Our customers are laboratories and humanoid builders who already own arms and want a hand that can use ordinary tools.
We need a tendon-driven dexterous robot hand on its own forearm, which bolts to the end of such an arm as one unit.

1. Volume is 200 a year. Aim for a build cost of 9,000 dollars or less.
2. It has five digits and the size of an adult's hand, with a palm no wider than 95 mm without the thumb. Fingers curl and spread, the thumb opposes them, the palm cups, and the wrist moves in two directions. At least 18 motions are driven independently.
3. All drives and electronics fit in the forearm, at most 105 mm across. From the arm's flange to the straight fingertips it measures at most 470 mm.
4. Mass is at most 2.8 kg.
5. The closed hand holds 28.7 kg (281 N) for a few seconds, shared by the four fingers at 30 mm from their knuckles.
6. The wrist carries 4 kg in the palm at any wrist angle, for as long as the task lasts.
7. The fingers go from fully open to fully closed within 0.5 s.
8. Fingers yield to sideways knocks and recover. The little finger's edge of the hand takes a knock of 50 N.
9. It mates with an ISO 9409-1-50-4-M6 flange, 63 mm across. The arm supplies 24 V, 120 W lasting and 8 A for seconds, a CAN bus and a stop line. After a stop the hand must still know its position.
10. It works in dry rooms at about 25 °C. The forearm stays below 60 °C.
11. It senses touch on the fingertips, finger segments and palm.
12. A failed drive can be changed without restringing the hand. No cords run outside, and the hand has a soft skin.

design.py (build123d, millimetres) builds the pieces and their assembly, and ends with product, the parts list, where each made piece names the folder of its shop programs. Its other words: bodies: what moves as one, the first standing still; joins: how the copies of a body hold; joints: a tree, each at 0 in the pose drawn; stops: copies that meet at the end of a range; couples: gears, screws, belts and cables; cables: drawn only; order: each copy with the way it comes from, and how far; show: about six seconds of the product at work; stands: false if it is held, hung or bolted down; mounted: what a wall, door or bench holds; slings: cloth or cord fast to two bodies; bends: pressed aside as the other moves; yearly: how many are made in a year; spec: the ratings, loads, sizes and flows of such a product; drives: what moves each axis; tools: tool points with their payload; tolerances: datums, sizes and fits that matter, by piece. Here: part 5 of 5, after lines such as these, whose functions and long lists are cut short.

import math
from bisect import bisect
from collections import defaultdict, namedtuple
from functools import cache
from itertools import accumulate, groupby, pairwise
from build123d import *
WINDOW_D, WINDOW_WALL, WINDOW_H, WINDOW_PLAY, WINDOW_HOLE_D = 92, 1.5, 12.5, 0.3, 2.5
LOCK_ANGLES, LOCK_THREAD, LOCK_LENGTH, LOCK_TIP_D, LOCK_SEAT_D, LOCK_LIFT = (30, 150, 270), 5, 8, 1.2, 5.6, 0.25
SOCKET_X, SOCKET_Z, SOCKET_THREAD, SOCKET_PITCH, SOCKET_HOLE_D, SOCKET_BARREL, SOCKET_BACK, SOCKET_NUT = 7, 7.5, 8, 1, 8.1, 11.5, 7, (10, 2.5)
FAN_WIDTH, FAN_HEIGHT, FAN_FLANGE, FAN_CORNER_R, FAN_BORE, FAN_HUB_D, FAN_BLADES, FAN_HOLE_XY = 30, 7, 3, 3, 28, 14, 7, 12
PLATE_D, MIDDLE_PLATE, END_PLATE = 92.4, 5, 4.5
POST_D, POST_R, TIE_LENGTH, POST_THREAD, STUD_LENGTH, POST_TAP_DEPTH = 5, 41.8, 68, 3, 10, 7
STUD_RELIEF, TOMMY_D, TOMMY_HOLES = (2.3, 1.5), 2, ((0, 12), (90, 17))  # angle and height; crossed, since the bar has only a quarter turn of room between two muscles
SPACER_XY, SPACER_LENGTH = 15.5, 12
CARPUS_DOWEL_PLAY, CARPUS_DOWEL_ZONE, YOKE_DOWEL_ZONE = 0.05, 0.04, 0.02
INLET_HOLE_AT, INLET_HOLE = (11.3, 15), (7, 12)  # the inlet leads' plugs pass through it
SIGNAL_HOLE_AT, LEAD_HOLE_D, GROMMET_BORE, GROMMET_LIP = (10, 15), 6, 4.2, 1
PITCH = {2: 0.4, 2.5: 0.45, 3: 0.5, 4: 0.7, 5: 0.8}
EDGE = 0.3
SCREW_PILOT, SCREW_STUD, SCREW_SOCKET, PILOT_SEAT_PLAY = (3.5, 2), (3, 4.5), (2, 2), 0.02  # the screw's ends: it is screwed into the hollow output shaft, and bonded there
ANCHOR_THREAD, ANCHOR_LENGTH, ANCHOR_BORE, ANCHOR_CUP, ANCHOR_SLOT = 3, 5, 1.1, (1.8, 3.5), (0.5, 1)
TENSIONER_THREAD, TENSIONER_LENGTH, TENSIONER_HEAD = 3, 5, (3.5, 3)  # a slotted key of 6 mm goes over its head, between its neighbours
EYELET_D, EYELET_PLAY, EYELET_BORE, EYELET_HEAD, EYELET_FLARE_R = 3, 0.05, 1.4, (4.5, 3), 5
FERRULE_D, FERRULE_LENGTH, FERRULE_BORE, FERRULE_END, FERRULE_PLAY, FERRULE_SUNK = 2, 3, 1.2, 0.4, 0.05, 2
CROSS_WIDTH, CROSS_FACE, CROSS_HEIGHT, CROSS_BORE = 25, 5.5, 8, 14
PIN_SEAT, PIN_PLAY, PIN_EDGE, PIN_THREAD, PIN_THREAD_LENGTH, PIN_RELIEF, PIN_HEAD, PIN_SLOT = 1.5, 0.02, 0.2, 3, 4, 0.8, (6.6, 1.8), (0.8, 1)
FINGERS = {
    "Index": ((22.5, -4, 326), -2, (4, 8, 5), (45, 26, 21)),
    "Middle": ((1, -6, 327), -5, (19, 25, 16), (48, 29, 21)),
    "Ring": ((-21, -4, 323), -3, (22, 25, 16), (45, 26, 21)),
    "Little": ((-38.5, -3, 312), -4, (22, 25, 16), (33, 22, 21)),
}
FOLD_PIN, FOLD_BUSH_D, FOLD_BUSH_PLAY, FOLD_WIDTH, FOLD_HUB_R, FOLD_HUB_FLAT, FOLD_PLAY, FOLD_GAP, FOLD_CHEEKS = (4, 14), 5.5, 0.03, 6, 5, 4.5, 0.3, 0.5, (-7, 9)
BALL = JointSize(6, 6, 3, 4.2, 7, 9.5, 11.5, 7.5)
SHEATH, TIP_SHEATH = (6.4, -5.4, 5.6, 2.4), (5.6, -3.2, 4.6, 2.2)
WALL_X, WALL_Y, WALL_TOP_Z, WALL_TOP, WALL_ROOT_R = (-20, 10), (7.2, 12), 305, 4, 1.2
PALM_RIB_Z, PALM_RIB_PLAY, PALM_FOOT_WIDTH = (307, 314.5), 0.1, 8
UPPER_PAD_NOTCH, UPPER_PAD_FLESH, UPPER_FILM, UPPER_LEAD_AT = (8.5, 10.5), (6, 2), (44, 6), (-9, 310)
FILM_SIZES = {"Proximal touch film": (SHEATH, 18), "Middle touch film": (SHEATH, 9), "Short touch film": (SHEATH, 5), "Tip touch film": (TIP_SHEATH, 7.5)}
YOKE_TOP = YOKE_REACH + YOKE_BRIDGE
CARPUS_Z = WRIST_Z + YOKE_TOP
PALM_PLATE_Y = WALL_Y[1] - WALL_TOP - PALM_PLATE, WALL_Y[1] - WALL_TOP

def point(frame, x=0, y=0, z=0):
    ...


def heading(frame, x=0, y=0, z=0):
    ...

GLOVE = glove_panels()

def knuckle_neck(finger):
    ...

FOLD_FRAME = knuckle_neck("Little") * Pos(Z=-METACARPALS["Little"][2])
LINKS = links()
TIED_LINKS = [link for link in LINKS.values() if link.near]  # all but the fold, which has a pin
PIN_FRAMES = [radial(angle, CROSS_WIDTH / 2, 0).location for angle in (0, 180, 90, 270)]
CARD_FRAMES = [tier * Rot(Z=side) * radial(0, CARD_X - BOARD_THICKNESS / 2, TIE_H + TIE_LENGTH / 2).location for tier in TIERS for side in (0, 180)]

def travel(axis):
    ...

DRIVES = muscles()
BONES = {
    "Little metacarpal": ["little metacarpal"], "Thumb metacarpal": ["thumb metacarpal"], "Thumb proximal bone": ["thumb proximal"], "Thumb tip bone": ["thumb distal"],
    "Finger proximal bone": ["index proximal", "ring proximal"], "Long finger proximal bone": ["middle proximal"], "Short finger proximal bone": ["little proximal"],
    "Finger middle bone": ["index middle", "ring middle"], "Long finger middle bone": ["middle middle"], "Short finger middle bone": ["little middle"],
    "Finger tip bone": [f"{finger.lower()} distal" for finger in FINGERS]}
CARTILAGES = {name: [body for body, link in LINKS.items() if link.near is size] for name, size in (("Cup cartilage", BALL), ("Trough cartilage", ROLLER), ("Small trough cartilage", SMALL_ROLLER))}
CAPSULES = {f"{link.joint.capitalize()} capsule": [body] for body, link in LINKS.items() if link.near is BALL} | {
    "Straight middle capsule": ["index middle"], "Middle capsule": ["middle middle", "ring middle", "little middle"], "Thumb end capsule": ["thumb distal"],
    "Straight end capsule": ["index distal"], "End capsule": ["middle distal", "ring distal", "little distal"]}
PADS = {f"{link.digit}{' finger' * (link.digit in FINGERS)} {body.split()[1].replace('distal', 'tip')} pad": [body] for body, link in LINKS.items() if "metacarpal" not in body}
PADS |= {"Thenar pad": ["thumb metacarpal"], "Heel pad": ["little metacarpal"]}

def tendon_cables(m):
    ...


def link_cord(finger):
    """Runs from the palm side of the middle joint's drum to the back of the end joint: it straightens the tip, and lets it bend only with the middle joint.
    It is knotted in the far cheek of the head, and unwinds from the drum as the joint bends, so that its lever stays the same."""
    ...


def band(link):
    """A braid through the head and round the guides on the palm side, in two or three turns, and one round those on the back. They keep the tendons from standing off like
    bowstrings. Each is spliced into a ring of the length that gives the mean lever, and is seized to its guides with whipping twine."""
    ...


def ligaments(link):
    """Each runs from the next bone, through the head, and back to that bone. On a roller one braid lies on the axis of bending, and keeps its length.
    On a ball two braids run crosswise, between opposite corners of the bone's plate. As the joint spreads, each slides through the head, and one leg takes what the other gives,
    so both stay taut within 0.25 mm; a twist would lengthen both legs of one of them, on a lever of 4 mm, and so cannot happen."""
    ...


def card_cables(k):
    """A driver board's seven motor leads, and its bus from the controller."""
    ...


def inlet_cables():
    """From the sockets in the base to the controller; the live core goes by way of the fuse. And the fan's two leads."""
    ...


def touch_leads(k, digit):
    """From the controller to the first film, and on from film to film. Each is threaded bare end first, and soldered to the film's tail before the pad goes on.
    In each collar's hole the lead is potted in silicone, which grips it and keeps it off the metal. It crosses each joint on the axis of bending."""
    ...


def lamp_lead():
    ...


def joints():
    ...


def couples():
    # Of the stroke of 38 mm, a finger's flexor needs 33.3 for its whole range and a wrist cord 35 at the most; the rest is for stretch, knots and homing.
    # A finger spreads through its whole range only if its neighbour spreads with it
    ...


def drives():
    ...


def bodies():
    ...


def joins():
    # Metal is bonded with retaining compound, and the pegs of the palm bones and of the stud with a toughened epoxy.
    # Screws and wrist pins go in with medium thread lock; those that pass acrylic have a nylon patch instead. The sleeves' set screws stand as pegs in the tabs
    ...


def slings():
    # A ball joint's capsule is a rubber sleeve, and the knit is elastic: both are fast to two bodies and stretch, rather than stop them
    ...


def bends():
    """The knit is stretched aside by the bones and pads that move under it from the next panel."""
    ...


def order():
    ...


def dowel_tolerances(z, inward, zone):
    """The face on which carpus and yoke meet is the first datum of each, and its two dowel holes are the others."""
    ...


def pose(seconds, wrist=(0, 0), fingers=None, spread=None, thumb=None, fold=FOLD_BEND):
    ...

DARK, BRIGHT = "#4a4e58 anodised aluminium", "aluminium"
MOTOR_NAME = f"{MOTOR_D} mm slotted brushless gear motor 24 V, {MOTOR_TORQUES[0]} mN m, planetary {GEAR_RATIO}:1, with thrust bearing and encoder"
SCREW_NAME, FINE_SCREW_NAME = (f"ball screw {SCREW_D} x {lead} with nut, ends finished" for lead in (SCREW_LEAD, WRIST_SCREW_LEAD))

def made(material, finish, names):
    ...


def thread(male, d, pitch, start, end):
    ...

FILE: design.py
def pieces():
    found = made("aluminium 6061-T6", DARK, ("Base", "Bottom plate", "Middle plate", "Top plate", "Collar"))
    found |= made("aluminium 7075-T6", BRIGHT, ("Muscle tube", "Tie post", "Wrist fork", "Wrist cross", "Wrist yoke", "Arm adapter", "Palm plate"))
    found |= made("aluminium 7075-T6", "nickel", ["Slider"]) | made("alloy steel 42CrMo4", "nickel", [f"{finger} metacarpal" for finger in FINGERS])
    found |= made("stainless steel 303", "stainless steel", ["Window post"]) | made("alloy steel 42CrMo4", "blackened steel", ["Wrist pin"])
    found |= made("phenolic laminate", "black carbon fibre", ("Upper sleeve", "Lower sleeve"))
    found |= made("acrylic", "clear", ["Window"]) | made("acrylic", "#d0f0cb plastic", ["Light ring"]) | made("acetal (POM)", "white plastic", CARTILAGES)
    found |= made("FR4", "black plastic", ("Controller board", "Driver board")) | made("FR4", "white plastic", ["Lamp board"])
    found |= made("aluminium A356", "nickel", ("Carpus", "Thumb stud", *(name for name in BONES if name not in found))) | made("PA12", "#e8e4da plastic", ["Back shell"])
    found |= made("silicone", "#d8dde0 rubber", CAPSULES) | made("rubber EPDM", "#9a9c9f rubber", ("Palm pad", "Upper palm pad", *PADS)) | made("fabric", "#b4b6b8 fabric", GLOVE)
    found["Tie post"]["threads"] = [thread(True, POST_THREAD, 0.5, (0, 0, -STUD_RELIEF[1]), (0, 0, -STUD_LENGTH))]
    found["Window post"]["threads"] = [thread(False, POST_THREAD, 0.5, (0, 0, side * WINDOW_H), (0, 0, side * (WINDOW_H - POST_TAP_DEPTH))) for side in (-1, 1)]
    found["Wrist pin"]["threads"] = [thread(True, PIN_THREAD, 0.5, (0, 0, -PIN_SEAT - PIN_RELIEF), (0, 0, -PIN_SEAT - PIN_THREAD_LENGTH))]
    found["Wrist cross"]["threads"] = [thread(False, PIN_THREAD, 0.5, point(frame, z=-PIN_SEAT - 0.2), point(frame, z=(CROSS_BORE - CROSS_WIDTH) / 2)) for frame in PIN_FRAMES]
    standard = {"Post screw": "ISO10642 M3x10", "Base screw": "ISO10642 M4x10", "Dowel": "ISO2338 3x8", "Small dowel": "ISO2338 2.5x6",
                "Sleeve screw": "ISO4026 M2x6", "Collar screw": "ISO4762 M2x12", "Board screw": "ISO4762 M2.5x6", "Floor screw": "ISO4762 M2.5x6",
                "Fork screw": "ISO4762 M3x8", "Carpus screw": "ISO4762 M2.5x8", "Shell screw": "ISO10642 M3x6", "Palm screw": "ISO10642 M3x8", "Peg pin": "ISO2338 2x12", "Fold pin": "ISO2338 4x14"}
    found |= {name: {"bought": size} for name, size in standard.items()}
    found["Sleeve screw"]["finish"] = found["Collar screw"]["finish"] = "blackened steel"
    unit = lambda name, material, finish, grams, *threads: {"bought": name, "material": material, "finish": finish, "grams": grams, **({"threads": threads} if threads else {})}
    socket_thread = thread(True, SOCKET_THREAD, SOCKET_PITCH, (0, 0, 0), (0, 0, SOCKET_BARREL))
    stud = lambda male, spare=0: thread(male, SCREW_STUD[0], PITCH[SCREW_STUD[0]], (0, 0, -SCREW_PILOT[1] - EDGE * (not male)), (0, 0, -SCREW_PILOT[1] - SCREW_STUD[1] - spare))
    found |= {
        "Gear motor": unit(MOTOR_NAME, "steel", "stainless steel", 30), "Gear motor shaft": unit(MOTOR_NAME, "steel", "stainless steel", 1.2, stud(False, 1)),
        "Ball screw": unit(SCREW_NAME, "steel", "steel", 7, stud(True)), "Ball nut": unit(SCREW_NAME, "steel", "steel", 3.1),
        "Fine ball screw": unit(FINE_SCREW_NAME, "steel", "steel", 7, stud(True)), "Fine ball nut": unit(FINE_SCREW_NAME, "steel", "steel", 3.1),
        "Anchor": unit(f"hollow set screw M{ANCHOR_THREAD} x {ANCHOR_LENGTH}, slotted, with a polished cup for a cord and a nylon patch", "stainless steel", "stainless steel", 0.2,
                       thread(True, ANCHOR_THREAD, PITCH[ANCHOR_THREAD], (0, 0, 0), (0, 0, ANCHOR_LENGTH))),
        "Lock screw": unit(f"cone-point set screw ISO 4027 M{LOCK_THREAD} x {LOCK_LENGTH}, 45H, with a nylon patch", "steel", "blackened steel", 0.8,
                           thread(True, LOCK_THREAD, PITCH[LOCK_THREAD], (0, 0, LOCK_THREAD / 2), (0, 0, LOCK_TIP_D / 2 + LOCK_LENGTH))),
        "Fold bush": unit(f"wrapped steel bush, PTFE-lined, {FOLD_PIN[0]} x {FOLD_BUSH_D} x {FOLD_WIDTH}", "steel", "steel", 0.5),
        "Fan": unit(f"fan {FAN_WIDTH} x {FAN_WIDTH} x {FAN_HEIGHT}, 24 V 1.2 W", "PBT", "black plastic", 6),
        "Fuse": unit("low-profile mini blade fuse 7.5 A 58 V", "PA6", "brown plastic", 0.4), "Fuse holder": unit("holder for a low-profile mini blade fuse, 20 A", "PA6", "black plastic", 1),
        "Grommet": unit(f"split cable grommet for a hole of {LEAD_HOLE_D} in a wall of {END_PLATE}", "rubber", "black rubber", 0.2),
        "Inlet grommet": unit(f"split cable grommet for an oblong hole of {INLET_HOLE[0]} x {INLET_HOLE[1]} in a wall of {END_PLATE}", "rubber", "black rubber", 0.3),
        "Eyelet": unit(f"ceramic thread guide eyelet {EYELET_D} x {EYELET_BORE}, polished", "ceramic", "white plastic", 0.2),
        "Ferrule": unit(f"Bowden end ferrule {FERRULE_D} x {FERRULE_LENGTH}", "stainless steel", "stainless steel", 0.03),
        "Wrist bearing inner ring": unit("flanged ball bearing F624", "steel", "steel", 1), "Wrist bearing outer ring": unit("flanged ball bearing F624", "steel", "steel", 2.6),
        "Tensioner": unit("Bowden barrel adjuster M3", "brass", "nickel", 0.4, thread(True, TENSIONER_THREAD, 0.5, (0, 0, 0), (0, 0, -TENSIONER_LENGTH))),
        "Spacer": unit("hexagon spacer M2.5 x 12, male and female", "brass", "nickel", 1.3, thread(True, 2.5, 0.45, (0, 0, 0), (0, 0, -5)), thread(False, 2.5, 0.45, (0, 0, SPACER_LENGTH), (0, 0, SPACER_LENGTH - 7))),
        "Power socket": unit("M8 panel connector, rear mounted, A-coded, 4 poles, 24 V 2 x 4 A", "brass", "nickel", 5, socket_thread),
        "Data socket": unit("M8 panel connector, rear mounted, B-coded, 5 poles, CAN and stop input", "brass", "nickel", 5, socket_thread),
        "Socket nut": unit("M8 x 1 nut for a panel connector", "brass", "nickel", 0.8, thread(False, SOCKET_THREAD, SOCKET_PITCH, (0, 0, 0), (0, 0, SOCKET_NUT[1]))),
        "Upper palm touch film": unit(f"tactile sensor film, {UPPER_FILM[0]} x {UPPER_FILM[1]}, I2C", "polyimide", "orange plastic", 0.1),
        "Palm touch film": unit("tactile sensor film, 24 x 32, I2C", "polyimide", "orange plastic", 0.3)}
    return found | {name: unit(f"tactile sensor film, {length} long, I2C", "polyimide", "orange plastic", 0.05) for name, (_, length) in FILM_SIZES.items()}


product = {
    "name": "Bionic tendon-driven dexterous robot hand",
    "yearly": 200,
    "pieces": pieces(),
    "bodies": bodies(),
    "joins": joins(),
    "joints": joints(),
    "stops": [{"joint": "palm fold", "at": travel("palm fold")[0], "between": ["Little metacarpal-1", "Carpus-1"]}],
    "couples": couples(),
    "slings": slings(),
    "bends": bends(),
    "drives": drives(),
    "tools": [{"on": "Palm pad-1", "at": (sum(WALL_X) / 2, 17, 285), "payload_kg": 4}],
    # Rail       Source                                          Current           Feeds
    # 24 V       the arm, by the power socket, the blade fuse    5 A, 8 A peak     the controller's converter, the lamps, the logic fuse and the motor switch
    #            in the base and the controller's clamp
    # 24 V logic a self-resetting fuse; never switched           0.5 A             the fan, by its two leads; the converter of each driver board, by one core of its bus lead
    # 24 V motor the controller's switch, held on by the arm's   9 A a bus         four driver boards, each by three cores and contacts of its bus lead, and back by four
    #            stop line (data socket)
    # 3.3 V      a converter on each board                       0.3 A             processors, CAN, encoders, touch films
    # Each of the 28 motors: a three-phase bridge of its driver board, and its encoder that board's processor, by one six-core lead (0.67 A, 1.6 A peak).
    # Each bridge's shunt has an amplifier, which gives 0.12 N a count; at 2 A the bridge's own comparator switches it off, whatever the processor does.
    # A motor that holds draws only its copper loss from the bus: 0.07 A at rated pull and 0.43 A at peak; the hardest grasp, with thumb and wrist, 7.7 A.
    # Each driver works out its windings' heat from current and time, and holds them under 100 C; the controller keeps the lasting sum of all under 25 W, which the fan
    # carries off, and lowers it when one of its thermistors among the motors passes 55 C.
    # A stop cuts the motors and leaves the encoders counting. The counts are stored at power-off; if one is lost, the muscle finds its zero at the paid-out end of its stroke, with its tendon slack.
    # Touch films: one I2C lead for each digit and one for the palm's two, to the controller. Lamps: a two-core lead.
    # There is no brake: like a muscle, the hand goes slack without power, so the arm sets its load down before it opens the stop line.
    "cables": [*(found for m in DRIVES for found in tendon_cables(m)), *(found for finger in FINGERS for found in link_cord(finger)),
               *(found for link in TIED_LINKS for found in (*ligaments(link), *band(link))),
               *(found for k in range(len(CARD_FRAMES)) for found in card_cables(k)), *inlet_cables(),
               *(found for k, digit in enumerate(("Ring", "Middle", "Index", "Thumb", "Palm", "Little")) for found in touch_leads(k, digit)), lamp_lead()],
    "order": order(),
    "tolerances": {"Carpus": dowel_tolerances(CARPUS_Z, 1, CARPUS_DOWEL_ZONE), "Wrist yoke": dowel_tolerances(YOKE_TOP, -1, YOKE_DOWEL_ZONE)},
    "show": [{"light": True, "seconds": 0.3},
             pose(1, wrist=(-20, 0), fingers=[(0, 0), (5, 2), (8, 4), (10, 5)], spread=(-7, 1, 7, 13), thumb=(14, -3, 10, -4, -5)),
             pose(1.2, wrist=(15, 5), fingers=[(52, 70), (58, 75), (60, 75), (58, 70)], thumb=(20, -2, 14, 4, 20), fold=12),
             pose(1, wrist=(0, -20), fingers=[(5, 5), (8, 8), (10, 10), (12, 12)]),
             pose(1.3, wrist=(25, 0), fingers=[(42, 50), (32, 35), (26, 28), (20, 22)], thumb=(24, 6, 26, 0, 40)),
             pose(1.2)],
    "stands": False,
    "mounted": ["Arm adapter-1"],
    # The loads: 28.7 kg hanging from the hand; the same as a grasp, on the palm's wall or on its plate; one finger's share of it, on its first bone and as it bends its
    # palm bone; and a knock on the edge of the hand
    "spec": {"grams": 2500, "volts": 24, "watts": 120, "mates": [["Arm adapter-1", "PCD 50"]],
             "loads": [{"on": "Carpus-1", "newtons": 281, "way": (0, 0, 1)}, {"on": "Carpus-1", "newtons": 281, "way": (0, -1, 0), "at": (sum(WALL_X) / 2, WALL_Y[1], 295)},
                       {"on": "Long finger proximal bone-1", "newtons": 70, "way": heading(LINKS["middle proximal"].frame, y=-1), "at": point(LINKS["middle proximal"].frame, 0, SHEATH[2], 30)},
                       {"on": "Palm plate-1", "newtons": 281, "way": (0, -1, 0), "at": (0, PALM_PLATE_Y[1], sum(PALM_RIB_Z) / 2)},
                       {"on": "Index metacarpal-1", "newtons": 122, "way": heading(knuckle_neck("Index"), y=-1), "at": point(knuckle_neck("Index"), y=BALL.head)},
                       {"on": "Little metacarpal-1", "newtons": 50, "way": heading(FOLD_FRAME, x=1), "at": point(knuckle_neck("Little"), -BALL.head, 0, -2)}]},
}
